**Hand-over after visit: gripping cups for thin sheet**

The customer sells pick-and-place parts from a catalogue to laboratories and small workshops. Their buyers handle silicon wafers, solar cells and foils, some of them perforated. They want gripping cups that run on the compressed air they already have.

**Supply:** 800 sets a year. A set is six cups: two of 20 mm body diameter, two of 30, one of 40 and one of 60.

**Lift at 5 bar:** 0.22, 0.38, 0.68 and 0.9 kg, in order of size. Users carry half of that, and move it sideways at 3 m/s² without the sheet slipping or turning.

**The sheet:** nothing hard may touch its face, and static must not build up.

**Air:** dry, filtered and oil-free. The hose is 4 mm outside diameter on the two smaller sizes and 6 mm on the two larger. Compressors are small, so no cup may use more than 6 l/s of free air.

**Hose direction:** upward or sideways. The user must be able to change it with hand tools.

**Existing mounting plates:**
- size 20: three M3 screws on a 15 mm circle
- size 30: four M4 on 22 mm
- size 40: four M4 on 32 mm
- size 60: four M4 on 45 mm

**Room:** with the hose leaving sideways, the 20 may be 30 mm high overall and the others 23 mm. With the hose leaving upward, nothing may stand more than 1.5 mm beyond the body's radius, because cups hang side by side.

**Mass:** one light arm may carry the whole set, so six cups with their hose connectors must stay under 350 g.

**Price:** middle of the range. Buyers will pay for a tool that doesn't spoil wafers, but they compare catalogues. They also expect to clean and repair it themselves.

**Design reasoning**

## What the lift asks of the air

Lift divided by the body's area gives the mean suction over the sheet.

| Size | Lift | Area | Mean suction |
|---|---|---|---|
| 20 | 2.2 N | 314 mm² | 6.9 kPa |
| 30 | 3.7 N | 707 mm² | 5.3 kPa |
| 40 | 6.7 N | 1,257 mm² | 5.3 kPa |
| 60 | 8.8 N | 2,827 mm² | 3.1 kPa |

These are low pressures, so the sheet can be held gently over the whole face.

Slipping is the second case. On the 60, half load is 0.45 kg. It weighs 4.4 N, which leaves 4.4 N pressing the sheet on its supports. Moving it at 3 m/s² takes 0.45 × 3 = 1.35 N, so the supports need a friction coefficient of 0.31. The ratio is the same for every size.

## Holding a sheet that leaks and marks

| Principle | At the brief's limits | Verdict |
|---|---|---|
| Sealed vacuum cup with ejector | 0.9 kg needs only 147 mm² at 60 kPa | Pulls hard on a small spot, and a perforated foil breaks the seal |
| Swirling air in a chamber | No seal needed | The swirl tries to turn the sheet |
| Air blown outward from a ring slit (Bernoulli) | No seal and no swirl; uses air all the time | Chosen |

Air leaves a narrow slit under a disc, the deflector, follows a dished recess and escapes over the rim. Its speed lowers the pressure, and the atmosphere lifts the sheet against soft spacers.

## A slit that nobody has to adjust

The throat is where the slit leaves its ring groove. A choked opening passes about 1.18 l/s of free air per mm² at 5 bar.

| Cup | Slit | Throat | Without losses | Expected |
|---|---|---|---|---|
| 20, 30 | 0.11 mm | π × 8 × 0.11 = 2.8 mm² | 3.3 l/s | 2.5 l/s |
| 40 | 0.08 mm | π × 13 × 0.08 = 3.3 mm² | 3.9 l/s | 3.0 l/s |
| 60 | 0.07 mm | π × 23 × 0.07 = 5.1 mm² | 6.0 l/s | 4.7 l/s |

The gap could be set by turning the deflector on its thread and locking it. On a 0.5 mm pitch, 0.07 mm is 50° of turn, and an error of 10° changes the flow by a fifth. Instead, a shoulder on the deflector bears on the recess floor and its height is the slit. Tightening no longer sets the flow.

Disc, shoulder, pilot and threaded stem are one piece. A separate screw through the disc would open a leak path to the middle of the sheet. Here, air creeping along the thread can only end in the ring groove.

The small stem is M3. At 0.3 N m it clamps with about 0.3 / (0.2 × 0.003) = 500 N, against at most 32 N of air (0.5 N/mm² over 9 mm diameter). The large stems are M5 × 0.5. At 1.5 N m they clamp with about 1,500 N, against at most 245 N under the 25 mm disc.

## Feeding the groove from two directions

One body for each hose direction would make eight bodies. One body with both inlets makes four, and the user swaps the fitting with a plug.

- **20 and 30:** a cross bore joins two side ports and the axial port, all M5. Four 1.4 mm feed holes open into the cross bore from the groove. They total 6.2 mm², about twice the throat.
- **40 and 60:** one axial and one radial G1/8 inlet lead to a central chamber. Side drillings carry air out to 1.9 mm feed holes, two on the 40 (5.7 mm²) and four on the 60 (11.3 mm²). M5 plugs close the drillings and stay in.

So the slit does the metering.

Side ports are counterbored to sink the plug heads. On the 20, a mere spot face for the plug would leave its head 2 mm outside the body's radius.

## Why the smallest cup is the tallest

The 30, 40 and 60 are 17.5 mm high. On the 20, three mounting holes can't all avoid two opposite side ports, so one stands above a port. Its drill point reaches 8.6 mm down from the back. In a 17.5 mm body it would run into the port. At 26 mm, nearly 4 mm of metal remains between them.

## Soft supports

The flat rim of the 20 is only 1.2 mm wide, too narrow for a spacer's 3.5 mm hole. Its single spacer therefore snaps into the deflector and stands 0.5 mm over the rim. The 30 uses the same deflector and spacer. The 40 and 60 have three rim spacers, 0.9 mm high. All are antistatic silicone, for grip and soft contact.

With the centre spacer alone, an off-centre sheet would touch the metal rim at about 5° of tilt on the 20 and under 3° on the 30. So an edge ring of the same silicone sits in a groove round each small body. Its twelve lugs stand 0.3 mm over the rim and bear 11 mm from the axis on the 20, 16 mm on the 30. A sheet that leans from the spacer's edge onto a lug passes the metal's edge with 0.3 + 0.2 × 1.4 / 7.3 = 0.34 mm to spare on the 20 and 0.3 + 0.2 × 1.4 / 12.3 = 0.32 mm on the 30, less the silicone's squeeze. On the 20 the air keeps 12 × 4 × 0.5 = 24 mm² between the lugs and 3 mm² over them, against π × 16 × 0.5 = 25 mm² at the recess's edge.

## Materials and processes

| Piece | Material | Process | What it asks of the shape |
|---|---|---|---|
| Four bodies | Aluminium 6061-T6, electroless nickel | Turned from bar, drilled and tapped on the mill, tumbled, working face turned last, then plated | Round outline; rim and slit face untouched by tumbling |
| Three deflectors | Stainless steel 303, passivated | Turned stem first, then faced; slot sawn or socket broached | Sharp lip; thread relief behind the pilot |
| Centre and rim spacers, two edge rings | Antistatic silicone | Compression moulded | Parting on a bead's crest, under the head or on the ring's back |

Anodising would insulate the body between the spacers and the mounting plate, and baring the contact areas would cost masking and disturb the slit's height. Nickel conducts everywhere. Its 0.01 mm grows evenly on the shoulder's seat and the slit face, so the slit stays as it is.

In steel, the largest body alone would weigh about 320 g; in aluminium it is near 110 g. At 800 to 1,600 bodies of a size a year, bar stock avoids a casting tool, and the critical faces need turning anyway. The slit faces are held to 0.01 mm from the shoulder's seat, and the rim to 0.02 mm.

## Bought parts and the hose

- Push-in fittings: M5 for 4 mm tube, G1/8 for 6 mm tube. The small one's 2.5 mm hexagon bore is 5.4 mm², still about twice the slit.
- Fifteen nickel-plated brass plugs a set: thirteen M5 and two G1/8.
- A nitrile O-ring under every plug and fitting.

Each cup has one air tube and no cable.

## Assembly and cleaning

1. Wash the body and blow out its passages.
2. Put removable thread lock on the stem and tighten the deflector until the shoulder seats.
3. Check that the deflector's face lies 0.1 mm behind the rim.
4. Press or snap in the spacers, and stretch the edge rings of the small cups into their grooves.
5. Fit the plugs with their O-rings.
6. Test leakage, flow and lift. The fitting is packed loose, and the user screws it into the chosen inlet.

To clean a slit, the user unscrews the deflector: by a hexagon key on the large cups, by a screwdriver on the small ones once the spacer is out.

## Check against the brief

| Target | Verdict |
|---|---|
| Lift 0.22 / 0.38 / 0.68 / 0.9 kg | To be tested |
| No slip at half load, 3 m/s² | To be tested; needs friction of 0.31 and full lift |
| No turning; perforated foil | To be tested |
| Nothing hard on the sheet | Met for a stiff, flat, centred sheet: 0.5 mm clear on the small cups, 0.9 mm on the large, less the silicone's squeeze. Off-centre on the small cups, it leans on the edge ring, 0.3 mm clear of the metal before squeeze. Foil and off-centre loads to be tested |
| No static | To be tested: silicone, deflector and nickel-plated body lead the charge to the mounting plate, which must be earthed. Through a spacer of 1 GΩ, a wafer of 100 pF would drain with a time constant of 10⁹ × 10⁻¹⁰ = 0.1 s |
| At most 6 l/s | Expected 2.5 to 4.7 l/s with the slits at nominal height; to be tested |
| Hose up or sideways | Met on every size: the axial and radial inlets share one thread, and hexagon keys change fitting and plug over |
| Tube sizes | Met: fittings for 4 mm on the 20 and 30, 6 mm on the 40 and 60 |
| Mounting plates | Screw patterns met; a central hole in each plate is to be checked |
| Height 30 / 23 mm, hose sideways | Met: 26.5 mm on the 20, at most 20.5 mm on the others, with plug and spacer |
| At most 1.5 mm beyond the radius | Met: 1.2 mm at worst, the edge ring on the 20 and 30 |
| Set under 350 g | Met: planned at 310 g with fittings; the pieces as sized add up to about 335 g, nickel included |
| Cleaning and repair by the user | Met: deflectors, plugs and fittings unscrew with hand tools, and the spacers and edge rings aren't glued |
| Middle price | Not costed; a set's cost has to be worked out and compared with the catalogues |

Weak spots:

- **Lift of the large cups.** At the 60's recess edge, 4.7 l/s through π × 48 × 0.9 = 136 mm² moves at 35 m/s, worth only 0.7 kPa. The rest must come from the thin, fast jet inside the recess. If lift is short, lower spacers are the first change to try.
- **Edge ring on the small cups.** Its lugs stand in the escaping air, so before release lift must be tested with it.
- **Thin walls.** The 20 has 1 mm of metal either side of its M3 threads, and less at the mouths. Behind the radial G1/8 counterbore, 1.25 mm remains. The torque that the 20's mounting screws may take must be worked out before release.
- **Plates.** On the 30, 40 and 60, the axial plug stands proud, so the plate needs a central hole even with the hose at the side. The customer has still to be asked whether the existing plates have one; those without must be drilled.
- **Air failure drops the sheet.** The machine's stop circuit must keep the air on or allow a safe drop. It can't help when the compressor or hose fails, so before the cups carry anything, the handler also needs a guard that keeps people clear of the sheet's path. This need is missed: the guard's size and place have to be worked out from the arm's reach, speed and height, which the brief doesn't give.

The model doesn't have the handler's guard yet.

design.py (build123d, millimetres) builds the pieces and their assembly, and ends with product, the parts list, where each made piece names the folder of its shop programs. Its other words: bodies: what moves as one, the first standing still; joins: how the copies of a body hold; joints: a tree, each at 0 in the pose drawn; stops: copies that meet at the end of a range; order: each copy with the way it comes from, and how far; show: about six seconds of the product at work; bends: pressed aside as the other moves; part_of: the larger machine; yearly: how many are made in a year; spec: the ratings, loads, sizes and flows of such a product; tools: tool points with their payload; tolerances: datums, sizes and fits that matter, by piece.

FILE: design.py
"""Six Bernoulli gripping cups in four sizes.

Air at 5 bar enters by the axial or a radial inlet, reaches a ring groove under the steel deflector
through the feed holes, and leaves flat through the slit. It follows the dished recess and crosses the
rim, and the drop in pressure lifts the work against the silicone spacers.

A cup's inlets share one thread, so the fitting and a plug change places: M5 on the sizes 20 and 30,
G1/8 on the 40 and 60. The M5 plugs of those two close the feed drillings, and stay in.

Bodies, deflectors and edge rings are sized from the working face, z = 0, with z toward the back.
Fittings and plugs have their seat on z = 0 and their thread toward -z.
"""

from dataclasses import dataclass
from math import atan2, cos, degrees, radians, sin, tan

from build123d import *


@dataclass(frozen=True)
class Thread:
    name: str
    d: float
    pitch: float
    drill: float
    mouth: float  # diameter of the 90 deg lead-in


M3 = Thread("M3", 3, 0.5, 2.5, 3.5)  # ISO 261
M4 = Thread("M4", 4, 0.7, 3.3, 4.4)
M5 = Thread("M5", 5, 0.8, 4.2, 5.2)
M5_FINE = Thread("M5x0.5", 5, 0.5, 4.5, 5.4)
G18 = Thread("G1/8", 9.728, 0.907, 8.8, 10)  # ISO 228-1
TAP_LEAD, TAP_ROOM = 2, 1.5  # in pitches: a form E tap's lead beyond the full thread, and the core hole beyond its tip

SUPPLY_BAR = 5
EDGE = 0.4  # chamfer on the bodies and release sleeves
LEAD_IN = 0.3  # chamfer on counterbores, pilots and spacer holes
DRILL_POINT = 118  # degrees


@dataclass(frozen=True)
class Nozzle:
    """The deflector and its seat in the body. Disc, shoulder, pilot and threaded stem are one piece, so no hole leads from the supply to the face."""

    d: float  # deflector
    floor: float  # depth of the recess
    sunk: float  # the deflector's face behind the rim
    slit: float  # height of the shoulder that bears on the floor
    pilot_d: float  # bore that centres the deflector, H7 after plating
    pilot_depth: float
    groove_d: float  # middle of the ring groove under the deflector
    groove_w: float
    groove_depth: float
    feed_d: float  # holes from the side bores to the groove
    stem: Thread
    stem_end: float

    @property
    def shoulder_d(self):
        return self.groove_d - self.groove_w

    @property
    def pilot_end(self):
        return self.floor + self.pilot_depth - PILOT_END_GAP

    @property
    def neck_d(self):
        return self.stem.d - NECK_UNDER


# The slit meters the air. At 5 bar, behind fitting and feed holes, these nozzles pass about 2.5, 3.0 and 4.7 l/s of free air.
NOZZLE_SMALL = Nozzle(d=9, floor=2.3, sunk=0.1, slit=0.11, pilot_d=3.5, pilot_depth=1.2, groove_d=6.5, groove_w=1.5, groove_depth=1, feed_d=1.4, stem=M3, stem_end=7.3)
NOZZLE_40 = Nozzle(d=15, floor=3, sunk=0.1, slit=0.08, pilot_d=6, pilot_depth=1.4, groove_d=11, groove_w=2, groove_depth=1.5, feed_d=1.9, stem=M5_FINE, stem_end=9.4)
NOZZLE_60 = Nozzle(d=25, floor=3, sunk=0.1, slit=0.07, pilot_d=6, pilot_depth=1.4, groove_d=21, groove_w=2, groove_depth=1.5, feed_d=1.9, stem=M5_FINE, stem_end=9.4)
PILOT_PLAY = 0.03  # off the deflector's pilot, which is h7 from there: 0.03 to 0.06 of play
PILOT_END_GAP = 0.2  # keeps the pilot off the bottom, so that the shoulder sets the slit
PILOT_EDGE = 0.2  # chamfer on the pilot's end
NECK_UNDER, NECK_W = 0.7, 1.1  # thread relief on the stem
DEFLECTOR_EDGE = 0.4  # chamfer round the face of the large deflectors
POCKET_D, POCKET_DEPTH = 7.6, 0.9  # in the small deflector's face, for the centre spacer
DOVETAIL = 0.3  # the pocket widens so much a side toward its floor, and keeps the spacer in
DRIVE_SLOT_W, DRIVE_SLOT_DEPTH, DRIVE_SLOT_SAW = 0.6, 1, 8  # sawn into the pocket's floor, for an ISO 2380 blade 0.5 x 3; tightened to 0.3 N m
SOCKET_AF, SOCKET_MOUTH = 4.05, 5.2  # in the large deflectors, for an ISO 2936 key 4; tightened to 1.5 N m
SOCKET_DEPTH, SOCKET_DRILL, SOCKET_DRILL_DEPTH = 2.4, 4.1, 2.9


@dataclass(frozen=True)
class Port:
    """A port in the side wall."""

    thread: Thread
    z: float
    seat_d: float = 9  # counterbore
    seat_depth: float = 2.5


TALL_PORT, PUCK_PORT = Port(M5, z=9), Port(M5, z=10)
RADIAL_G18 = Port(G18, z=9.5, seat_d=13.5, seat_depth=2)  # radial inlet of the two large cups


@dataclass(frozen=True)
class Cup:
    d: float
    h: float
    nozzle: Nozzle
    recess_d: float
    wall_angle: float  # of the recess, from the face
    floor_r: float  # blend of floor and wall
    lip_r: float  # blend of wall and rim
    inlet: Thread  # axial port
    inlet_sunk: float  # depth of its counterbore
    side_ports: dict  # by angle
    feeds: tuple  # angles of the feed holes
    feed_end: float  # their depth from the working face
    mount: Thread
    mounts: int
    mount_circle: float
    mount_turn: float  # first mounting hole from the first side port
    grams: float
    lift_kg: float  # greatest lift at 5 bar
    spacer_circle: float = 0  # of the rim spacers; the small cups have a centre spacer and an edge ring instead
    spacer_turn: float = 0  # first rim spacer from the first side port

    @property
    def side_z(self):
        return self.side_ports[0].z


PUCK_H = 17.5
# The small cups' feed holes open sideways into the middle of the cross bore, past the ends of the studs.
SMALL_FEEDS = (45, 135, 225, 315)
CUP_20 = Cup(d=20, h=26, nozzle=NOZZLE_SMALL,
             recess_d=16, wall_angle=40, floor_r=2, lip_r=1,
             inlet=M5, inlet_sunk=3, side_ports={0: TALL_PORT, 180: TALL_PORT}, feeds=SMALL_FEEDS, feed_end=9.8,
             mount=M3, mounts=3, mount_circle=15, mount_turn=0, grams=21, lift_kg=0.22)
CUP_30 = Cup(d=30, h=PUCK_H, nozzle=NOZZLE_SMALL,
             recess_d=18, wall_angle=45, floor_r=3, lip_r=2,
             inlet=M5, inlet_sunk=0, side_ports={0: PUCK_PORT, 180: PUCK_PORT}, feeds=SMALL_FEEDS, feed_end=10.8,
             mount=M4, mounts=4, mount_circle=22, mount_turn=45, grams=31, lift_kg=0.38)
CUP_40 = Cup(d=40, h=PUCK_H, nozzle=NOZZLE_40,
             recess_d=26, wall_angle=50, floor_r=3, lip_r=1,
             inlet=G18, inlet_sunk=0, side_ports={0: PUCK_PORT, 180: PUCK_PORT, 270: RADIAL_G18}, feeds=(0, 180), feed_end=9.5,
             mount=M4, mounts=4, mount_circle=32, mount_turn=45, grams=51, lift_kg=0.68,
             spacer_circle=32, spacer_turn=90)
CUP_60 = Cup(d=60, h=PUCK_H, nozzle=NOZZLE_60,
             recess_d=48, wall_angle=50, floor_r=6, lip_r=0.5,
             inlet=G18, inlet_sunk=0, side_ports={0: PUCK_PORT, 90: PUCK_PORT, 180: RADIAL_G18, 270: PUCK_PORT},
             feeds=(0, 90, 180, 270), feed_end=9.5,
             mount=M4, mounts=4, mount_circle=45, mount_turn=45,
             grams=121, lift_kg=0.9, spacer_circle=54, spacer_turn=45)

INLET_SEAT_D = 10  # counterbore in the back of the smallest cup
FULL_THREAD = {M5: 5, G18: 6.5}  # in a port; the usual studs are 4 and 5 long
G18_RELIEF_D, G18_RELIEF_W = 10.1, 2  # the axial G1/8 thread is screw-cut into this relief, which is the air chamber too
CHAMBER_DEPTH = FULL_THREAD[G18] + G18_RELIEF_W
SIDE_BORE_D = M5.drill
SIDE_BORE_END = 4.2  # from the axis, where a side bore has opened into that chamber
BORE_PAST = 0.5  # on the small cups the three bores run so far past their crossing
MOUNT_DEPTH = 2  # full thread in diameters

# Spacers
RIM_SPACERS, RIM_SPACER_D, RIM_SPACER_H = 3, 6, 0.9
SLOT_W, SLOT_DEPTH = 0.7, 0.4
SPACER_HOLE_D, SPACER_HOLE_DEPTH = 3.5, 5
STEM_D, STEM_L = 3.3, 4.5  # stout, so that it goes in without folding
STEM_BARBS, STEM_BARB_PITCH, STEM_BARB_RAMP, STEM_BARB_LAND = 3, 1.4, 0.5, 0.7
STEM_SQUEEZE = 0.4  # the barbs' diameter over that of the hole
VENT_W, VENT_R = 0.8, 1.45  # groove along the stem that lets the air out of the blind hole: width, and its floor from the axis
SPACER_EDGE = 0.2
CENTRE_SPACER_PROUD = 0.5
BEAD_D, BEAD_H = 8.3, 0.3  # round each face of the centre spacer; the lower one snaps into the dovetail
PAD_D, WAIST_D = 7.4, 7.8  # its faces pass the pocket's mouth, and its waist is squeezed there
TRIANGLE_R, TRIANGLE_CORNER, TRIANGLE_DEPTH = 1.9, 0.6, 0.3  # shallow three-cornered relief: inscribed and corner radius, depth
WINDOW_R, WINDOW_CORNER = 1.4, 0.9  # window over the deflector's slot
EDGE_RING_OUT = 1.2  # the small cups' edge ring stands so far beyond the body's radius
EDGE_GROOVE_Z, EDGE_GROOVE_W, EDGE_GROOVE_DEPTH = 1.2, 1.8, 0.5  # its groove, between the rim and the side ports
EDGE_RING_GRIP = 0.1  # its bore is so much tighter a side than the groove
EDGE_LUG_H, EDGE_GAPS, EDGE_GAP_W = 0.3, 12, 4  # lugs over the rim, and the gaps that let the air out between them

# Plug and port seals
PLUG_D, PLUG_H, PLUG_KEY, PLUG_KEY_DEPTH = 8, 2.5, 2.5, 3  # tightened to 1 N m
G18_PLUG_D, G18_PLUG_H, G18_PLUG_KEY, G18_PLUG_KEY_DEPTH = 13, 2, 5, 5  # tightened to 3 N m
M5_STUD_L, G18_STUD_L = 4, 5  # plugs and fittings
SEAL_CORD, SEAL_GROOVE_W, SEAL_GROOVE_DEPTH = 1, 1.2, 0.8  # 20 % squeeze
M5_SEAL_BORE, G18_SEAL_BORE = 5, 10


@dataclass(frozen=True)
class Fitting:
    """A straight push-in fitting; heights are over its seat."""

    name: str
    tube: float
    thread: Thread
    stud_l: float
    seal_bore: float
    key: float  # inner hexagon, which is the air's way too
    barrel_d: float
    barrel_h: float
    sleeve_d: float
    top: float
    grams: float


ROUND_FITTING = Fitting("Round fitting", tube=4, thread=M5, stud_l=M5_STUD_L, seal_bore=M5_SEAL_BORE, key=2.5, barrel_d=8.6, barrel_h=13.5, sleeve_d=9, top=17, grams=4)  # tightened to 1.5 N m
HEX_FITTING = Fitting("Hexagon fitting", tube=6, thread=G18, stud_l=G18_STUD_L, seal_bore=G18_SEAL_BORE, key=4, barrel_d=10.8, barrel_h=13, sleeve_d=10.4, top=16.5, grams=9)  # tightened to 3 N m
FLANGE_D, FLANGE_H, FLANGE_EDGE = 13, 2.5, 0.1  # hexagon fitting
HEX_AF, HEX_H, HEX_TURN = 11, 4.3, 24
GUIDE_RIM_H = 0.5  # black rim on the barrel's end
SLEEVE_RIM_H = 1.5
# Inside a fitting: depths from the barrel's end, radii from the tube's wall
TUBE_STOP, TUBE_SEAL_SEAT, GRIP_SEAT, CATCH = 11, 7.8, 5, 1.2
TUBE_PLAY, SLEEVE_WALL, BARB, GUIDE_WALL = 0.05, 0.9, 0.3, 0.4
BARB_H, SLEEVE_NOSE = 0.6, 0.5
TUBE_SEAL_CORD, TUBE_GRIP = 1.2, 0.15  # seal and teeth stand so far into the tube
GRIP_T, GRIP_CONE, GRIP_TEETH, GRIP_GAP = 0.15, 0.7, 8, 0.3

UP = (Align.CENTER, Align.CENTER, Align.MIN)
DOWN = (Align.CENTER, Align.CENTER, Align.MAX)


def point_length(d):
    """Length of a twist drill's point."""
    return d / 2 / tan(radians(DRILL_POINT / 2))


def turned(outline):
    """The solid of revolution of an outline of (radius, z)."""
    with BuildPart(mode=Mode.PRIVATE) as solid:
        with BuildSketch(Plane.XZ):
            Polygon(*outline, align=None)
        revolve(axis=Axis.Z)
    return solid.part


def drilled_hole(d, depth, lead_in=0):
    """A blind hole from z = 0 downward, which ends in the drill's point."""
    mouth = [(d / 2 + lead_in, 0), (d / 2, -lead_in)] if lead_in else [(d / 2, 0)]
    return turned([(0, 0), *mouth, (d / 2, -depth), (0, -depth - point_length(d))])


def tap_depth(thread, length):
    """How far a tap's tip goes in for this length of full thread."""
    return length + TAP_LEAD * thread.pitch


def core_depth(thread, length):
    """The least depth of the core hole under it."""
    return round(tap_depth(thread, length) + TAP_ROOM * thread.pitch + 0.05, 1)


def tapped_hole(thread, length, depth, flat=False):
    """A tapped hole from z = 0 downward: lead-in, full thread, run-out, core hole and its point."""
    r, core = thread.d / 2, thread.drill / 2
    tip = depth if flat else depth + point_length(thread.drill)
    return turned([(0, 0), (thread.mouth / 2, 0), (r, r - thread.mouth / 2), (r, -length), (core, -tap_depth(thread, length)), (core, -depth), (0, -tip)])


def counterbore(d, depth, lead_in=0):
    """A flat-bottomed bore from z = 0 downward."""
    mouth = [(d / 2 + lead_in, 0), (d / 2, -lead_in)] if lead_in else [(d / 2, 0)]
    return turned([(0, 0), *mouth, (d / 2, -depth), (0, -depth)])


def ring_of(count, first=0):
    """Evenly spaced angles."""
    return [first + 360 * k / count for k in range(count)]


def from_face(angle=0, radius=0, z=0):
    """A place on the working side of a body, with its z pointing out of the face."""
    return Rot(0, 0, angle) * Pos(radius, 0, z) * Rot(180, 0, 0)


def side_seat(cup, angle):
    """The sealing face of a side port, with its z pointing outward."""
    port = cup.side_ports[angle]
    return Rot(0, 0, angle) * Pos(cup.d / 2 - port.seat_depth, 0, port.z) * Rot(0, 90, 0)


def inlet_seat(cup):
    return Pos(0, 0, cup.h - cup.inlet_sunk)


def spacer_seats(cup):
    return [from_face(a, cup.spacer_circle / 2) for a in ring_of(RIM_SPACERS, cup.spacer_turn)]


def floor_corner(cup):
    """Radius at which the recess's wall would meet its floor."""
    return cup.recess_d / 2 - cup.nozzle.floor / tan(radians(cup.wall_angle))


def mount_depths(cup):
    """Thread length and drilled depth of a mounting hole."""
    length = MOUNT_DEPTH * cup.mount.d
    return length, core_depth(cup.mount, length)


def inlet_depth(cup):
    """Drilled depth of the axial port, from its seat."""
    return CHAMBER_DEPTH if cup.inlet is G18 else cup.h - cup.inlet_sunk - cup.side_z + BORE_PAST


def side_depth(cup, port):
    """Drilled depth of a side bore, from its seat. On the small cups the two meet as one cross bore."""
    return cup.d / 2 - port.seat_depth - (SIDE_BORE_END if cup.inlet is G18 else -BORE_PAST)


def stem_hole_end(cup):
    """Where the thread for the deflector's stem comes out in the air passage."""
    return cup.h - CHAMBER_DEPTH if cup.inlet is G18 else cup.side_z - SIDE_BORE_D / 2


def feed_depth(cup):
    """Drilled depth of a feed hole, from the bottom of the ring groove."""
    return cup.feed_end - cup.nozzle.floor - cup.nozzle.groove_depth


def cup_body(cup):
    nozzle = cup.nozzle
    with BuildPart() as body:
        # Puck with its dished recess
        with BuildSketch(Plane.XZ) as section:
            Polygon((0, nozzle.floor), (floor_corner(cup), nozzle.floor), (cup.recess_d / 2, 0), (cup.d / 2, 0), (cup.d / 2, cup.h), (0, cup.h), align=None)
            fillet(section.vertices().sort_by_distance((floor_corner(cup), nozzle.floor))[0], cup.floor_r)
            fillet(section.vertices().sort_by_distance((cup.recess_d / 2, 0))[0], cup.lip_r)
            chamfer(section.vertices().group_by(Axis.X)[-1], EDGE)
        revolve(axis=Axis.Z)

        # Axial port
        if cup.inlet_sunk:
            with Locations((0, 0, cup.h)):
                add(counterbore(INLET_SEAT_D, cup.inlet_sunk, LEAD_IN), mode=Mode.SUBTRACT)
        with Locations(inlet_seat(cup)):
            if cup.inlet is G18:
                add(counterbore(G18.d, CHAMBER_DEPTH, (G18.mouth - G18.d) / 2), mode=Mode.SUBTRACT)
                with Locations((0, 0, -CHAMBER_DEPTH)):
                    Cylinder(G18_RELIEF_D / 2, G18_RELIEF_W, align=UP, mode=Mode.SUBTRACT)
            else:
                add(tapped_hole(M5, FULL_THREAD[M5], inlet_depth(cup)), mode=Mode.SUBTRACT)

        # Side ports, each in a counterbore, and their bores to the middle
        for angle, port in cup.side_ports.items():
            length = FULL_THREAD[port.thread]
            with Locations(side_seat(cup, angle)):
                Cylinder(port.seat_d / 2, port.seat_depth + 1, align=UP, mode=Mode.SUBTRACT)
                if port.thread is G18:
                    add(tapped_hole(G18, length, core_depth(G18, length), flat=True), mode=Mode.SUBTRACT)
                    add(drilled_hole(SIDE_BORE_D, side_depth(cup, port)), mode=Mode.SUBTRACT)
                else:
                    add(tapped_hole(M5, length, side_depth(cup, port)), mode=Mode.SUBTRACT)

        # Pilot bore, and the thread for the deflector's stem, tapped through
        thread_from = nozzle.floor + nozzle.pilot_depth
        with Locations(from_face(z=nozzle.floor)):
            add(counterbore(nozzle.pilot_d, nozzle.pilot_depth, LEAD_IN), mode=Mode.SUBTRACT)
        with Locations(from_face(z=thread_from)):
            add(counterbore(nozzle.stem.d, cup.side_z - thread_from, (nozzle.stem.mouth - nozzle.stem.d) / 2), mode=Mode.SUBTRACT)

        # Ring groove and its feed holes
        with BuildSketch(Plane.XY.offset(nozzle.floor)):
            Circle((nozzle.groove_d + nozzle.groove_w) / 2)
            Circle(nozzle.shoulder_d / 2, mode=Mode.SUBTRACT)
        extrude(amount=nozzle.groove_depth, mode=Mode.SUBTRACT)
        with Locations(*[from_face(a, nozzle.groove_d / 2, nozzle.floor + nozzle.groove_depth) for a in cup.feeds]):
            add(drilled_hole(nozzle.feed_d, feed_depth(cup)), mode=Mode.SUBTRACT)

        # Mounting holes in the back
        with Locations((0, 0, cup.h)):
            with PolarLocations(cup.mount_circle / 2, cup.mounts, cup.mount_turn):
                add(tapped_hole(cup.mount, *mount_depths(cup)), mode=Mode.SUBTRACT)

        # Holes for the rim spacers' stems
        if cup.spacer_circle:
            with Locations(*spacer_seats(cup)):
                add(drilled_hole(SPACER_HOLE_D, SPACER_HOLE_DEPTH, LEAD_IN), mode=Mode.SUBTRACT)
        else:
            # Groove for the edge ring
            floor_r, past, groove_end = cup.d / 2 - EDGE_GROOVE_DEPTH, cup.d / 2 + 1, EDGE_GROOVE_Z + EDGE_GROOVE_W
            add(turned([(floor_r, EDGE_GROOVE_Z), (past, EDGE_GROOVE_Z), (past, groove_end), (floor_r, groove_end)]), mode=Mode.SUBTRACT)
    return body.part


def make_body_20():
    return cup_body(CUP_20)


def make_body_30():
    return cup_body(CUP_30)


def make_body_40():
    return cup_body(CUP_40)


def make_body_60():
    return cup_body(CUP_60)


def deflector_blank(nozzle):
    """Disc, shoulder, pilot and stem. The underside's edge stays sharp: it is the nozzle's lip."""
    thread_from = nozzle.pilot_end + NECK_W
    with BuildPart(mode=Mode.PRIVATE) as blank:
        with BuildSketch(Plane.XY.offset(nozzle.sunk)):
            Circle(nozzle.d / 2)
        extrude(amount=nozzle.floor - nozzle.slit - nozzle.sunk)
        # Shoulder, pilot, relief and thread
        with BuildSketch(Plane.XY.offset(nozzle.floor)):
            Circle(nozzle.shoulder_d / 2)
        extrude(amount=-nozzle.slit)
        with BuildSketch(Plane.XY.offset(nozzle.floor)):
            Circle((nozzle.pilot_d - PILOT_PLAY) / 2)
        extrude(amount=nozzle.pilot_end - nozzle.floor)
        chamfer(blank.edges().group_by(Axis.Z)[-1], PILOT_EDGE)
        with BuildSketch(Plane.XY.offset(nozzle.pilot_end)):
            Circle(nozzle.neck_d / 2)
        extrude(amount=NECK_W)
        with BuildSketch(Plane.XY.offset(thread_from)):
            Circle(nozzle.stem.d / 2)
        extrude(amount=nozzle.stem_end - thread_from)
        chamfer(blank.edges().group_by(Axis.Z)[-1], NECK_UNDER / 2)
    return blank.part


def make_small_deflector():
    nozzle = NOZZLE_SMALL
    with BuildPart() as deflector:
        add(deflector_blank(nozzle))
        with Locations(from_face(z=nozzle.sunk)):
            Cone(POCKET_D / 2 + DOVETAIL, POCKET_D / 2, POCKET_DEPTH, align=DOWN, mode=Mode.SUBTRACT)
        with BuildSketch(Plane.XZ):
            with Locations((0, nozzle.sunk + POCKET_DEPTH + DRIVE_SLOT_DEPTH - DRIVE_SLOT_SAW / 2)):
                Circle(DRIVE_SLOT_SAW / 2)
        extrude(amount=DRIVE_SLOT_W / 2, both=True, mode=Mode.SUBTRACT)
    return deflector.part


def large_deflector(nozzle):
    with BuildPart() as deflector:
        add(deflector_blank(nozzle))
        chamfer(deflector.faces().sort_by(Axis.Z)[0].outer_wire().edges(), DEFLECTOR_EDGE)
        # Hexagon socket, broached in a countersunk blind hole
        with Locations(from_face(z=nozzle.sunk)):
            add(drilled_hole(SOCKET_DRILL, SOCKET_DRILL_DEPTH, (SOCKET_MOUTH - SOCKET_DRILL) / 2), mode=Mode.SUBTRACT)
        with BuildSketch(Plane.XY.offset(nozzle.sunk)):
            RegularPolygon(SOCKET_AF / 2, 6, major_radius=False)
        extrude(amount=SOCKET_DEPTH, mode=Mode.SUBTRACT)
    return deflector.part


def make_deflector_40():
    return large_deflector(NOZZLE_40)


def make_deflector_60():
    return large_deflector(NOZZLE_60)


CENTRE_SPACER_H = CENTRE_SPACER_PROUD + NOZZLE_SMALL.sunk + POCKET_DEPTH


def make_centre_spacer():
    """It stands on z = 0, and the work bears on its top. Both faces are alike, so it snaps in either way up."""
    height = CENTRE_SPACER_H
    half = [(0, 0), (PAD_D / 2, 0), (BEAD_D / 2, BEAD_H), (WAIST_D / 2, 2 * BEAD_H)]
    with BuildPart() as spacer:
        add(turned(half + [(r, height - z) for r, z in reversed(half)]))
        # A relief in each face, vented at its corners, so that the work doesn't cling
        with BuildSketch(Plane.XY, Plane.XY.offset(height - TRIANGLE_DEPTH)) as relief:
            RegularPolygon(TRIANGLE_R, 3, major_radius=False)
            fillet(relief.vertices(), TRIANGLE_CORNER)
            with PolarLocations(BEAD_D / 2, 3):
                Rectangle(BEAD_D / 2, SLOT_W)
        extrude(amount=TRIANGLE_DEPTH, mode=Mode.SUBTRACT)
        with BuildSketch() as window:
            RegularPolygon(WINDOW_R, 3, major_radius=False)
            fillet(window.vertices(), WINDOW_CORNER)
        extrude(amount=height, mode=Mode.SUBTRACT)
    return spacer.part


def make_rim_spacer():
    """The head stands on z = 0, and the barbed stem points to -z."""
    core, crest, barb_h = STEM_D / 2, (SPACER_HOLE_D + STEM_SQUEEZE) / 2, STEM_BARB_RAMP + STEM_BARB_LAND
    with BuildPart() as spacer:
        # Stem, barbs and vent
        Cylinder(core, STEM_L, align=DOWN)
        with Locations(*[(0, 0, k * STEM_BARB_PITCH - STEM_L) for k in range(STEM_BARBS)]):
            add(turned([(0, 0), (core, 0), (crest, STEM_BARB_RAMP), (crest, barb_h), (0, barb_h)]))
        with Locations((0, VENT_R, 0)):
            Box(VENT_W, crest, STEM_L, align=(Align.CENTER, Align.MIN, Align.MAX), mode=Mode.SUBTRACT)
        # Slotted head
        Cylinder(RIM_SPACER_D / 2, RIM_SPACER_H, align=UP)
        fillet(spacer.edges().group_by(Axis.Z)[-1], SPACER_EDGE)
        with Locations((0, 0, RIM_SPACER_H)):
            Box(RIM_SPACER_D + 1, SLOT_W, SLOT_DEPTH, align=DOWN, mode=Mode.SUBTRACT)
    return spacer.part


def edge_ring(cup):
    """Stretched into the groove round a small cup, it catches a tilted sheet before the metal rim does."""
    wall, out = cup.d / 2, cup.d / 2 + EDGE_RING_OUT
    bore, back = wall - EDGE_GROOVE_DEPTH - EDGE_RING_GRIP, EDGE_GROOVE_Z + EDGE_GROOVE_W
    with BuildPart() as ring:
        add(turned([(wall, -EDGE_LUG_H), (out - SPACER_EDGE, -EDGE_LUG_H), (out, SPACER_EDGE - EDGE_LUG_H), (out, back),
                    (bore, back), (bore, EDGE_GROOVE_Z), (wall, EDGE_GROOVE_Z)]))
        with PolarLocations(wall, EDGE_GAPS):
            Box(4, EDGE_GAP_W, EDGE_LUG_H, align=DOWN, mode=Mode.SUBTRACT)
    return ring.part


def make_edge_ring_30():
    return edge_ring(CUP_30)


def make_edge_ring_20():
    return edge_ring(CUP_20)


def stud(thread, length):
    """The threaded end of a plug or fitting."""
    r, tip = thread.d / 2, 0.6 * thread.pitch
    return turned([(0, 0), (r, 0), (r, tip - length), (r - tip, -length), (0, -length)])


def seal_groove(thread, bore):
    """The O-ring's groove in a seat face, round the thread."""
    inner, outer = thread.d / 2, bore / 2 + SEAL_GROOVE_W
    return turned([(inner, 0), (outer, 0), (outer, SEAL_GROOVE_DEPTH), (inner, SEAL_GROOVE_DEPTH)])


def screw_plug(thread, stud_l, seal_bore, head_d, head_h, key, key_depth):
    with BuildPart() as plug:
        Cylinder(head_d / 2, head_h, align=UP)
        chamfer(plug.edges().group_by(Axis.Z)[-1], LEAD_IN)
        add(stud(thread, stud_l))
        add(seal_groove(thread, seal_bore), mode=Mode.SUBTRACT)
        with BuildSketch(Plane.XY.offset(head_h)):
            RegularPolygon(key / 2, 6, major_radius=False)
        extrude(amount=-key_depth, mode=Mode.SUBTRACT)
    return plug.part


def make_plug():
    return screw_plug(M5, M5_STUD_L, M5_SEAL_BORE, PLUG_D, PLUG_H, PLUG_KEY, PLUG_KEY_DEPTH)


def make_g18_plug():
    return screw_plug(G18, G18_STUD_L, G18_SEAL_BORE, G18_PLUG_D, G18_PLUG_H, G18_PLUG_KEY, G18_PLUG_KEY_DEPTH)


def o_ring(bore, cord):
    with BuildPart() as ring:
        Torus((bore + cord) / 2, cord / 2)
    return ring.part


def make_m5_port_seal():
    return o_ring(M5_SEAL_BORE, SEAL_CORD)


def make_g18_port_seal():
    return o_ring(G18_SEAL_BORE, SEAL_CORD)


def sleeve_radii(fitting):
    """The sleeve's bore and neck, its barb, and the barrel's bore round the guide ring."""
    bore = fitting.tube / 2 + TUBE_PLAY
    neck = bore + SLEEVE_WALL
    return bore, neck, neck + BARB, neck + BARB + TUBE_PLAY + GUIDE_WALL


def sleeve_travel(fitting):
    return round(fitting.top - SLEEVE_RIM_H - fitting.barrel_h - GUIDE_RIM_H, 1)


def fitting_body(fitting, hexagon):
    bore, _, _, guide = sleeve_radii(fitting)
    end = fitting.barrel_h
    with BuildPart() as body:
        Cylinder(fitting.barrel_d / 2, end, align=UP)
        if hexagon:
            with BuildSketch(Plane.XY.offset(FLANGE_H)):
                RegularPolygon(HEX_AF / 2, 6, major_radius=False)
            extrude(amount=HEX_H)
            # The corners are turned off at 30 deg
            top, corner = FLANGE_H + HEX_H, FLANGE_D / 2
            add(turned([(HEX_AF / 2, top), (corner, top), (corner, top - (corner - HEX_AF / 2) * tan(radians(30)))]), mode=Mode.SUBTRACT)
            add(turned([(0, 0), (corner, 0), (corner, FLANGE_H - FLANGE_EDGE), (corner - FLANGE_EDGE, FLANGE_H), (0, FLANGE_H)]))
        add(stud(fitting.thread, fitting.stud_l))
        add(seal_groove(fitting.thread, fitting.seal_bore), mode=Mode.SUBTRACT)
        # Steps for the guide ring, the tube's seal and the tube
        with Locations((0, 0, end)):
            Cylinder(guide, GRIP_SEAT, align=DOWN, mode=Mode.SUBTRACT)
            Cylinder(fitting.tube / 2 - TUBE_GRIP + TUBE_SEAL_CORD, TUBE_SEAL_SEAT, align=DOWN, mode=Mode.SUBTRACT)
            Cylinder(bore, TUBE_STOP, align=DOWN, mode=Mode.SUBTRACT)
        with BuildSketch(Plane.XY.offset(-fitting.stud_l)):
            RegularPolygon(fitting.key / 2, 6, major_radius=False)
        extrude(amount=fitting.stud_l + end, mode=Mode.SUBTRACT)
    return body.part


def fitting_guide(fitting):
    """Holds the gripping ring down, and keeps the sleeve in by its barb."""
    _, neck, barb, guide = sleeve_radii(fitting)
    end, foot = fitting.barrel_h, fitting.barrel_h - GRIP_SEAT + GRIP_T
    with BuildPart() as ring:
        add(turned([(barb + TUBE_PLAY, foot), (guide, foot), (guide, end), (fitting.barrel_d / 2, end), (fitting.barrel_d / 2, end + GUIDE_RIM_H),
                    (neck + TUBE_PLAY, end + GUIDE_RIM_H), (neck + TUBE_PLAY, end - CATCH), (barb + TUBE_PLAY, end - CATCH)]))
        chamfer(ring.faces().sort_by(Axis.Z)[-1].outer_wire().edges(), LEAD_IN)
    return ring.part


def fitting_sleeve(fitting):
    """Pressed in, its nose spreads the gripping ring's teeth."""
    bore, neck, barb, _ = sleeve_radii(fitting)
    catch, nose = fitting.barrel_h - CATCH, fitting.barrel_h - GRIP_SEAT + GRIP_T
    rim, under = fitting.sleeve_d / 2, fitting.top - SLEEVE_RIM_H
    with BuildPart() as sleeve:
        add(turned([(bore, nose), (neck - SLEEVE_NOSE, nose), (neck, nose + 2 * SLEEVE_NOSE), (neck, catch - BARB_H), (barb, catch - BARB_H / 2), (barb, catch),
                    (neck, catch), (neck, under), (rim, under), (rim, fitting.top), (bore, fitting.top)]))
        chamfer(sleeve.edges().group_by(Axis.Z)[-1], EDGE)
    return sleeve.part


def fitting_grip(fitting):
    """A dished spring washer whose teeth bite the tube."""
    _, neck, _, guide = sleeve_radii(fitting)
    seat, tips, root = fitting.barrel_h - GRIP_SEAT, fitting.tube / 2 - TUBE_GRIP, neck - SLEEVE_NOSE / 2
    with BuildPart() as ring:
        add(turned([(tips, seat - GRIP_CONE), (root, seat), (guide, seat), (guide, seat + GRIP_T), (root, seat + GRIP_T), (tips, seat - GRIP_CONE + GRIP_T)]))
        with Locations((0, 0, seat)):
            with PolarLocations(neck / 2, GRIP_TEETH):
                Box(neck, GRIP_GAP, 4 * GRIP_CONE, mode=Mode.SUBTRACT)
    return ring.part


def tube_seal(fitting):
    with BuildPart() as ring:
        with Locations((0, 0, fitting.barrel_h - TUBE_SEAL_SEAT + TUBE_SEAL_CORD / 2)):
            Torus(fitting.tube / 2 - TUBE_GRIP + TUBE_SEAL_CORD / 2, TUBE_SEAL_CORD / 2)
    return ring.part


def make_round_fitting_body():
    return fitting_body(ROUND_FITTING, hexagon=False)


def make_round_fitting_guide():
    return fitting_guide(ROUND_FITTING)


def make_round_fitting_sleeve():
    return fitting_sleeve(ROUND_FITTING)


def make_round_fitting_grip():
    return fitting_grip(ROUND_FITTING)


def make_round_fitting_seal():
    return tube_seal(ROUND_FITTING)


def make_hexagon_fitting_body():
    return fitting_body(HEX_FITTING, hexagon=True)


def make_hexagon_fitting_guide():
    return fitting_guide(HEX_FITTING)


def make_hexagon_fitting_sleeve():
    return fitting_sleeve(HEX_FITTING)


def make_hexagon_fitting_grip():
    return fitting_grip(HEX_FITTING)


def make_hexagon_fitting_seal():
    return tube_seal(HEX_FITTING)


@dataclass(frozen=True)
class Gripper:

    name: str
    cup: Cup
    x: float
    y: float
    turn: float  # about its own axis
    radial: bool = False  # the fitting is in the radial inlet, and the axial one is plugged
    heading: float | None = None
    slots: tuple = (0, 0, 0)  # angles of the three rim spacers, or of the centre spacer and the deflector's slot

    @property
    def fitting(self):
        return HEX_FITTING if self.cup.inlet is G18 else ROUND_FITTING

    @property
    def place(self):
        cup = self.cup
        if self.heading is None:
            return Pos(self.x, self.y, RIM_SPACER_H if cup.spacer_circle else CENTRE_SPACER_PROUD) * Rot(0, 0, self.turn)
        tilt = atan2(self.fitting.top - cup.inlet_sunk, (cup.d - self.fitting.sleeve_d) / 2)
        z = cup.d / 2 * sin(tilt) + cup.h * cos(tilt) - EDGE * min(sin(tilt), cos(tilt))
        return Pos(self.x, self.y, z) * Rot(0, 0, self.heading) * Rot(180 + degrees(tilt), 0, 0) * Rot(0, 0, self.turn)

    def seats(self, thread):
        """The seats of its ports with this thread, the live one first."""
        cup = self.cup
        axial = [inlet_seat(cup)] if cup.inlet is thread else []
        sides = [side_seat(cup, angle) for angle, port in cup.side_ports.items() if port.thread is thread]
        return [self.place * seat for seat in (sides + axial if self.radial else axial + sides)]

    @property
    def live(self):
        return self.seats(self.cup.inlet)[0]

    def plugged(self, thread):
        return self.seats(thread)[1:] if thread is self.cup.inlet else self.seats(thread)


GRIPPERS = [
    Gripper("60", CUP_60, 29, 14, 55, heading=-8, slots=(90, 17, -13)),
    Gripper("40", CUP_40, -43, 7, 182),
    Gripper("30 radial", CUP_30, -23, -43.5, 18.5, radial=True),
    Gripper("30 axial", CUP_30, -78.3, -47.7, 12, heading=32.5, slots=(72, -8)),
    Gripper("20 radial", CUP_20, 32.5, -52.8, -32, radial=True),
    Gripper("20 axial", CUP_20, 78.6, -27.5, 152),
]
SMALL = [g for g in GRIPPERS if g.cup.nozzle is NOZZLE_SMALL]
LARGE = [g for g in GRIPPERS if g.cup.nozzle is not NOZZLE_SMALL]
IN_GROOVE = Pos(0, 0, SEAL_GROOVE_DEPTH / 2)
POCKET_FLOOR = from_face(z=NOZZLE_SMALL.sunk + POCKET_DEPTH)

if __name__ == "__main__":
    body_20, body_30, small_deflector = make_body_20(), make_body_30(), make_small_deflector()
    centre_spacer, rim_spacer = make_centre_spacer(), make_rim_spacer()
    edge_ring_30, edge_ring_20 = make_edge_ring_30(), make_edge_ring_20()
    plug, g18_plug, m5_seal, g18_seal = make_plug(), make_g18_plug(), make_m5_port_seal(), make_g18_port_seal()
    assembly = Compound(children=[
        GRIPPERS[0].place * make_body_60(),  # Body 60-1
        GRIPPERS[1].place * make_body_40(),  # Body 40-1
        *[g.place * body_30 for g in GRIPPERS if g.cup is CUP_30],  # Body 30
        *[g.place * body_20 for g in GRIPPERS if g.cup is CUP_20],  # Body 20
        GRIPPERS[0].place * make_deflector_60(),  # Deflector 60-1
        GRIPPERS[1].place * make_deflector_40(),  # Deflector 40-1
        *[g.place * Rot(0, 0, -g.slots[1]) * small_deflector for g in SMALL],  # Small deflector
        *[g.place * POCKET_FLOOR * Rot(0, 0, g.slots[0]) * centre_spacer for g in SMALL],  # Centre spacer
        *[g.place * seat * Rot(0, 0, a) * rim_spacer for g in LARGE for seat, a in zip(spacer_seats(g.cup), g.slots)],  # Rim spacer
        *[g.place * edge_ring_30 for g in GRIPPERS if g.cup is CUP_30],  # Edge ring 30
        *[g.place * edge_ring_20 for g in GRIPPERS if g.cup is CUP_20],  # Edge ring 20
        *[seat * plug for g in GRIPPERS for seat in g.plugged(M5)],  # Plug
        *[seat * g18_plug for g in GRIPPERS for seat in g.plugged(G18)],  # G18 plug
        *[seat * IN_GROOVE * m5_seal for g in GRIPPERS for seat in g.seats(M5)],  # M5 port seal
        *[seat * IN_GROOVE * g18_seal for g in GRIPPERS for seat in g.seats(G18)],  # G18 port seal
        *[g.live * make_round_fitting_body() for g in SMALL],  # Round fitting body
        *[g.live * make_round_fitting_guide() for g in SMALL],  # Round fitting guide
        *[g.live * make_round_fitting_sleeve() for g in SMALL],  # Round fitting sleeve
        *[g.live * make_round_fitting_grip() for g in SMALL],  # Round fitting grip
        *[g.live * make_round_fitting_seal() for g in SMALL],  # Round fitting seal
        *[g.live * Rot(0, 0, HEX_TURN) * make_hexagon_fitting_body() for g in LARGE],  # Hexagon fitting body
        *[g.live * make_hexagon_fitting_guide() for g in LARGE],  # Hexagon fitting guide
        *[g.live * make_hexagon_fitting_sleeve() for g in LARGE],  # Hexagon fitting sleeve
        *[g.live * make_hexagon_fitting_grip() for g in LARGE],  # Hexagon fitting grip
        *[g.live * make_hexagon_fitting_seal() for g in LARGE],  # Hexagon fitting seal
    ])


def xyz(place, z=0):
    """The point at height z on a place's own axis."""
    return [round(v, 3) for v in (place * Pos(0, 0, z)).position]


def way(place, sign=1):
    """The direction of a place's own axis."""
    return [round(sign * v, 6) for v in Plane(place).z_dir]


def threaded(thread, start, end, male=True):
    return [{"male": male, "d": thread.d, "pitch": thread.pitch, "from": [0, 0, start], "to": [0, 0, end]}]


def made(folder, material, finish):
    return {"folder": folder, "material": material, "finish": finish}


def body_piece(cup):
    nozzle = cup.nozzle
    return made(f"body_{cup.d}", ALUMINIUM, NICKEL) | {"threads": threaded(nozzle.stem, nozzle.floor + nozzle.pilot_depth, stem_hole_end(cup), male=False)}


def deflector_piece(folder, nozzle):
    return made(folder, STAINLESS, "stainless steel") | {"threads": threaded(nozzle.stem, nozzle.pilot_end + NECK_W, nozzle.stem_end)}


def plug_piece(thread, stud_l, key):
    return {"bought": f"screw plug {thread.name}, nickel-plated brass, hexagon socket {key}", "material": "brass", "finish": "nickel", "threads": threaded(thread, 0, -stud_l)}


def fitting_pieces(fitting):
    unit = f"compact push-in air fitting, {fitting.thread.name} with inner hexagon {fitting.key}, for {fitting.tube} mm tube, 10 bar"
    return {
        f"{fitting.name} body": {"bought": unit, "material": "brass", "finish": "nickel", "grams": fitting.grams, "threads": threaded(fitting.thread, 0, -fitting.stud_l)},
        f"{fitting.name} guide": {"bought": unit, "material": "acetal (POM)", "finish": "black plastic"},
        f"{fitting.name} sleeve": {"bought": unit, "material": "acetal (POM)", "finish": "black plastic"},
        f"{fitting.name} grip": {"bought": unit, "material": "stainless spring steel 301", "finish": "stainless steel", "flexible": True},
        f"{fitting.name} seal": {"bought": unit, "material": "rubber NBR", "finish": "black rubber"},
    }


ALUMINIUM, NICKEL = "aluminium 6061-T6", "nickel"  # electroless, 0.01 mm; it conducts, so static can leave through the body
STAINLESS, ORANGE = "stainless steel 303", "#c8602f rubber"
PIECES = {
    **{f"Body {cup.d}": body_piece(cup) for cup in (CUP_60, CUP_40, CUP_30, CUP_20)},
    "Deflector 60": deflector_piece("deflector_60", NOZZLE_60),
    "Deflector 40": deflector_piece("deflector_40", NOZZLE_40),
    "Small deflector": deflector_piece("small_deflector", NOZZLE_SMALL),
    "Centre spacer": made("centre_spacer", "silicone", ORANGE),  # an antistatic grade
    "Rim spacer": made("rim_spacer", "silicone", ORANGE),  # an antistatic grade
    **{f"Edge ring {cup.d}": made(f"edge_ring_{cup.d}", "silicone", ORANGE) for cup in (CUP_30, CUP_20)},  # an antistatic grade
    "Plug": plug_piece(M5, M5_STUD_L, PLUG_KEY),
    "G18 plug": plug_piece(G18, G18_STUD_L, G18_PLUG_KEY),
    "M5 port seal": {"bought": f"ORING {M5_SEAL_BORE}x{SEAL_CORD}", "material": "rubber NBR"},
    "G18 port seal": {"bought": f"ORING {G18_SEAL_BORE}x{SEAL_CORD}", "material": "rubber NBR"},
    **fitting_pieces(ROUND_FITTING),
    **fitting_pieces(HEX_FITTING),
}

PLUG_OF, SEAL_OF = {M5: "Plug", G18: "G18 plug"}, {M5: "M5 port seal", G18: "G18 port seal"}
COUNTS = {}


def take(piece):
    """The name of a piece's next copy."""
    COUNTS[piece] = COUNTS.get(piece, 0) + 1
    return f"{piece}-{COUNTS[piece]}"


def put(copies, place, sign=1, travel=12):
    return {"put": copies, "from": way(place, sign), "travel": travel}


def screwed_in(copies, seal, seat):
    """A plug or fitting gets its O-ring first, and goes into the port with it."""
    group = f"sealed {copies[0]}"
    return [{"group": group, "steps": [{"put": copies}, put([seal], seat, -1)]}, put([f"@{group}"], seat)]


def body_tolerances(cup):
    """The seat inside the ring groove and the pilot bore locate the deflector; the slit's land and the rim are held to that seat. Sizes hold after plating."""
    nozzle = cup.nozzle
    seat, pilot = [0, nozzle.shoulder_d / 2 - 0.2, nozzle.floor], [nozzle.pilot_d / 2, 0, nozzle.floor + 2 * LEAD_IN]
    return {"general": "ISO 2768-fH", "datums": [seat, pilot],
            "features": [{"at": pilot, "size": "H7"}, {"at": [0, nozzle.d / 2, nozzle.floor], "place": 0.01, "ra": 0.8},
                         {"at": [0, cup.d / 2 - 1, 0], "place": 0.02, "ra": 0.8}]}


def deflector_tolerances(nozzle):
    """The underside's height over the shoulder is the slit."""
    shoulder, pilot = [(nozzle.shoulder_d + nozzle.pilot_d) / 4, 0, nozzle.floor], [(nozzle.pilot_d - PILOT_PLAY) / 2, 0, nozzle.floor + LEAD_IN]
    return {"general": "ISO 2768-fH", "datums": [shoulder, pilot],
            "features": [{"at": pilot, "size": "h7"}, {"at": [nozzle.groove_d / 2, 0, nozzle.floor - nozzle.slit], "place": 0.01, "ra": 0.8}]}


BODIES = {"cups": []}
JOINS, JOINTS, STOPS, BENDS, ORDER, SHOW = [], [], [], [], [], []
TOOLS, FLOWS, LOADS, MATES = [], [], [], []
for g in GRIPPERS:
    cup, nozzle, small = g.cup, g.cup.nozzle, g in SMALL
    face, port = g.place * from_face(), g.live

    # Nozzle and spacers
    body = take(f"Body {cup.d}")
    deflector = take("Small deflector" if small else f"Deflector {cup.d}")
    spacers = [take("Centre spacer")] if small else [take("Rim spacer") for _ in range(RIM_SPACERS)]
    JOINS.append([deflector, body, "glue"])  # a drop of removable thread lock for passive metals on the stem's thread only; the relief takes the surplus
    JOINS += [[spacer, deflector, "snap"] if small else [spacer, body, "press"] for spacer in spacers]
    steps = [{"put": [body]}, put([deflector], face), put(spacers, face)]
    if small:
        bumper = take(f"Edge ring {cup.d}")
        JOINS.append([bumper, body, "snap"])
        steps.append(put([bumper], face))

    # Ports
    unit = barrel, guide, sleeve, grip, tube_ring = [take(f"{g.fitting.name} {part}") for part in ("body", "guide", "sleeve", "grip", "seal")]
    JOINS.append([guide, barrel, "press"])
    JOINS.append([tube_ring, barrel, "press"])
    live = screwed_in(unit, take(SEAL_OF[cup.inlet]), port)
    for thread in (M5, G18):
        for seat in g.plugged(thread):
            steps += screwed_in([take(PLUG_OF[thread])], take(SEAL_OF[thread]), seat)
    # The fitting is packed loose with the cup, and the user screws it into the inlet that suits
    ORDER += [{"group": f"cup {g.name}", "steps": steps + live}, {"put": [f"@cup {g.name}"], "from": [0, 0, 1], "travel": 40}]

    # The release sleeve is all that moves; the gripping ring's teeth push it back
    release, travel = f"release {g.name}", sleeve_travel(g.fitting)
    BODIES[f"sleeve {g.name}"] = [sleeve]
    JOINTS.append({"name": release, "type": "slide", "on": "cups", "moves": f"sleeve {g.name}", "at": xyz(port, g.fitting.barrel_h), "axis": way(port, -1), "range": [0, travel]})
    STOPS += [{"joint": release, "at": end, "between": [sleeve, guide]} for end in (0, travel)]
    BENDS.append([grip, sleeve])
    SHOW += [{"move": {release: end}, "seconds": 0.5} for end in (travel, 0)]

    # Ratings
    groove = g.place * Pos(0, nozzle.groove_d / 2, nozzle.floor + nozzle.groove_depth / 2)
    FLOWS.append({"of": "air", "bar": SUPPLY_BAR, "in": xyz(port, g.fitting.barrel_h), "out": xyz(groove), "bore": nozzle.feed_d})
    TOOLS.append({"on": body, "at": xyz(face), "payload_kg": cup.lift_kg})
    LOADS.append({"in": body, "bar": SUPPLY_BAR})
    MATES += [[body, cup.mount.name], [body, f"PCD {cup.mount_circle}"]]

# Supply: dry, oil-free air at 5 bar from the carrying machine's valve, by one tube a cup. There are no drives and no electrics.
product = {
    "name": "Bernoulli gripping cups BEC 20, 30, 40 and 60",
    "yearly": 800,  # sets of six, an estimate
    "part_of": "pick-and-place handler",
    "pieces": PIECES,
    "bodies": BODIES,
    "joins": JOINS,
    "joints": JOINTS,
    "stops": STOPS,
    "bends": BENDS,
    "order": ORDER,
    "tools": TOOLS,
    "show": SHOW,
    "tolerances": {**{f"Body {cup.d}": body_tolerances(cup) for cup in (CUP_20, CUP_30, CUP_40, CUP_60)},
                   "Small deflector": deflector_tolerances(NOZZLE_SMALL), "Deflector 40": deflector_tolerances(NOZZLE_40), "Deflector 60": deflector_tolerances(NOZZLE_60)},
    "spec": {"grams": sum(g.cup.grams + g.fitting.grams for g in GRIPPERS),
             "flows": FLOWS, "loads": LOADS, "mates": MATES},
}
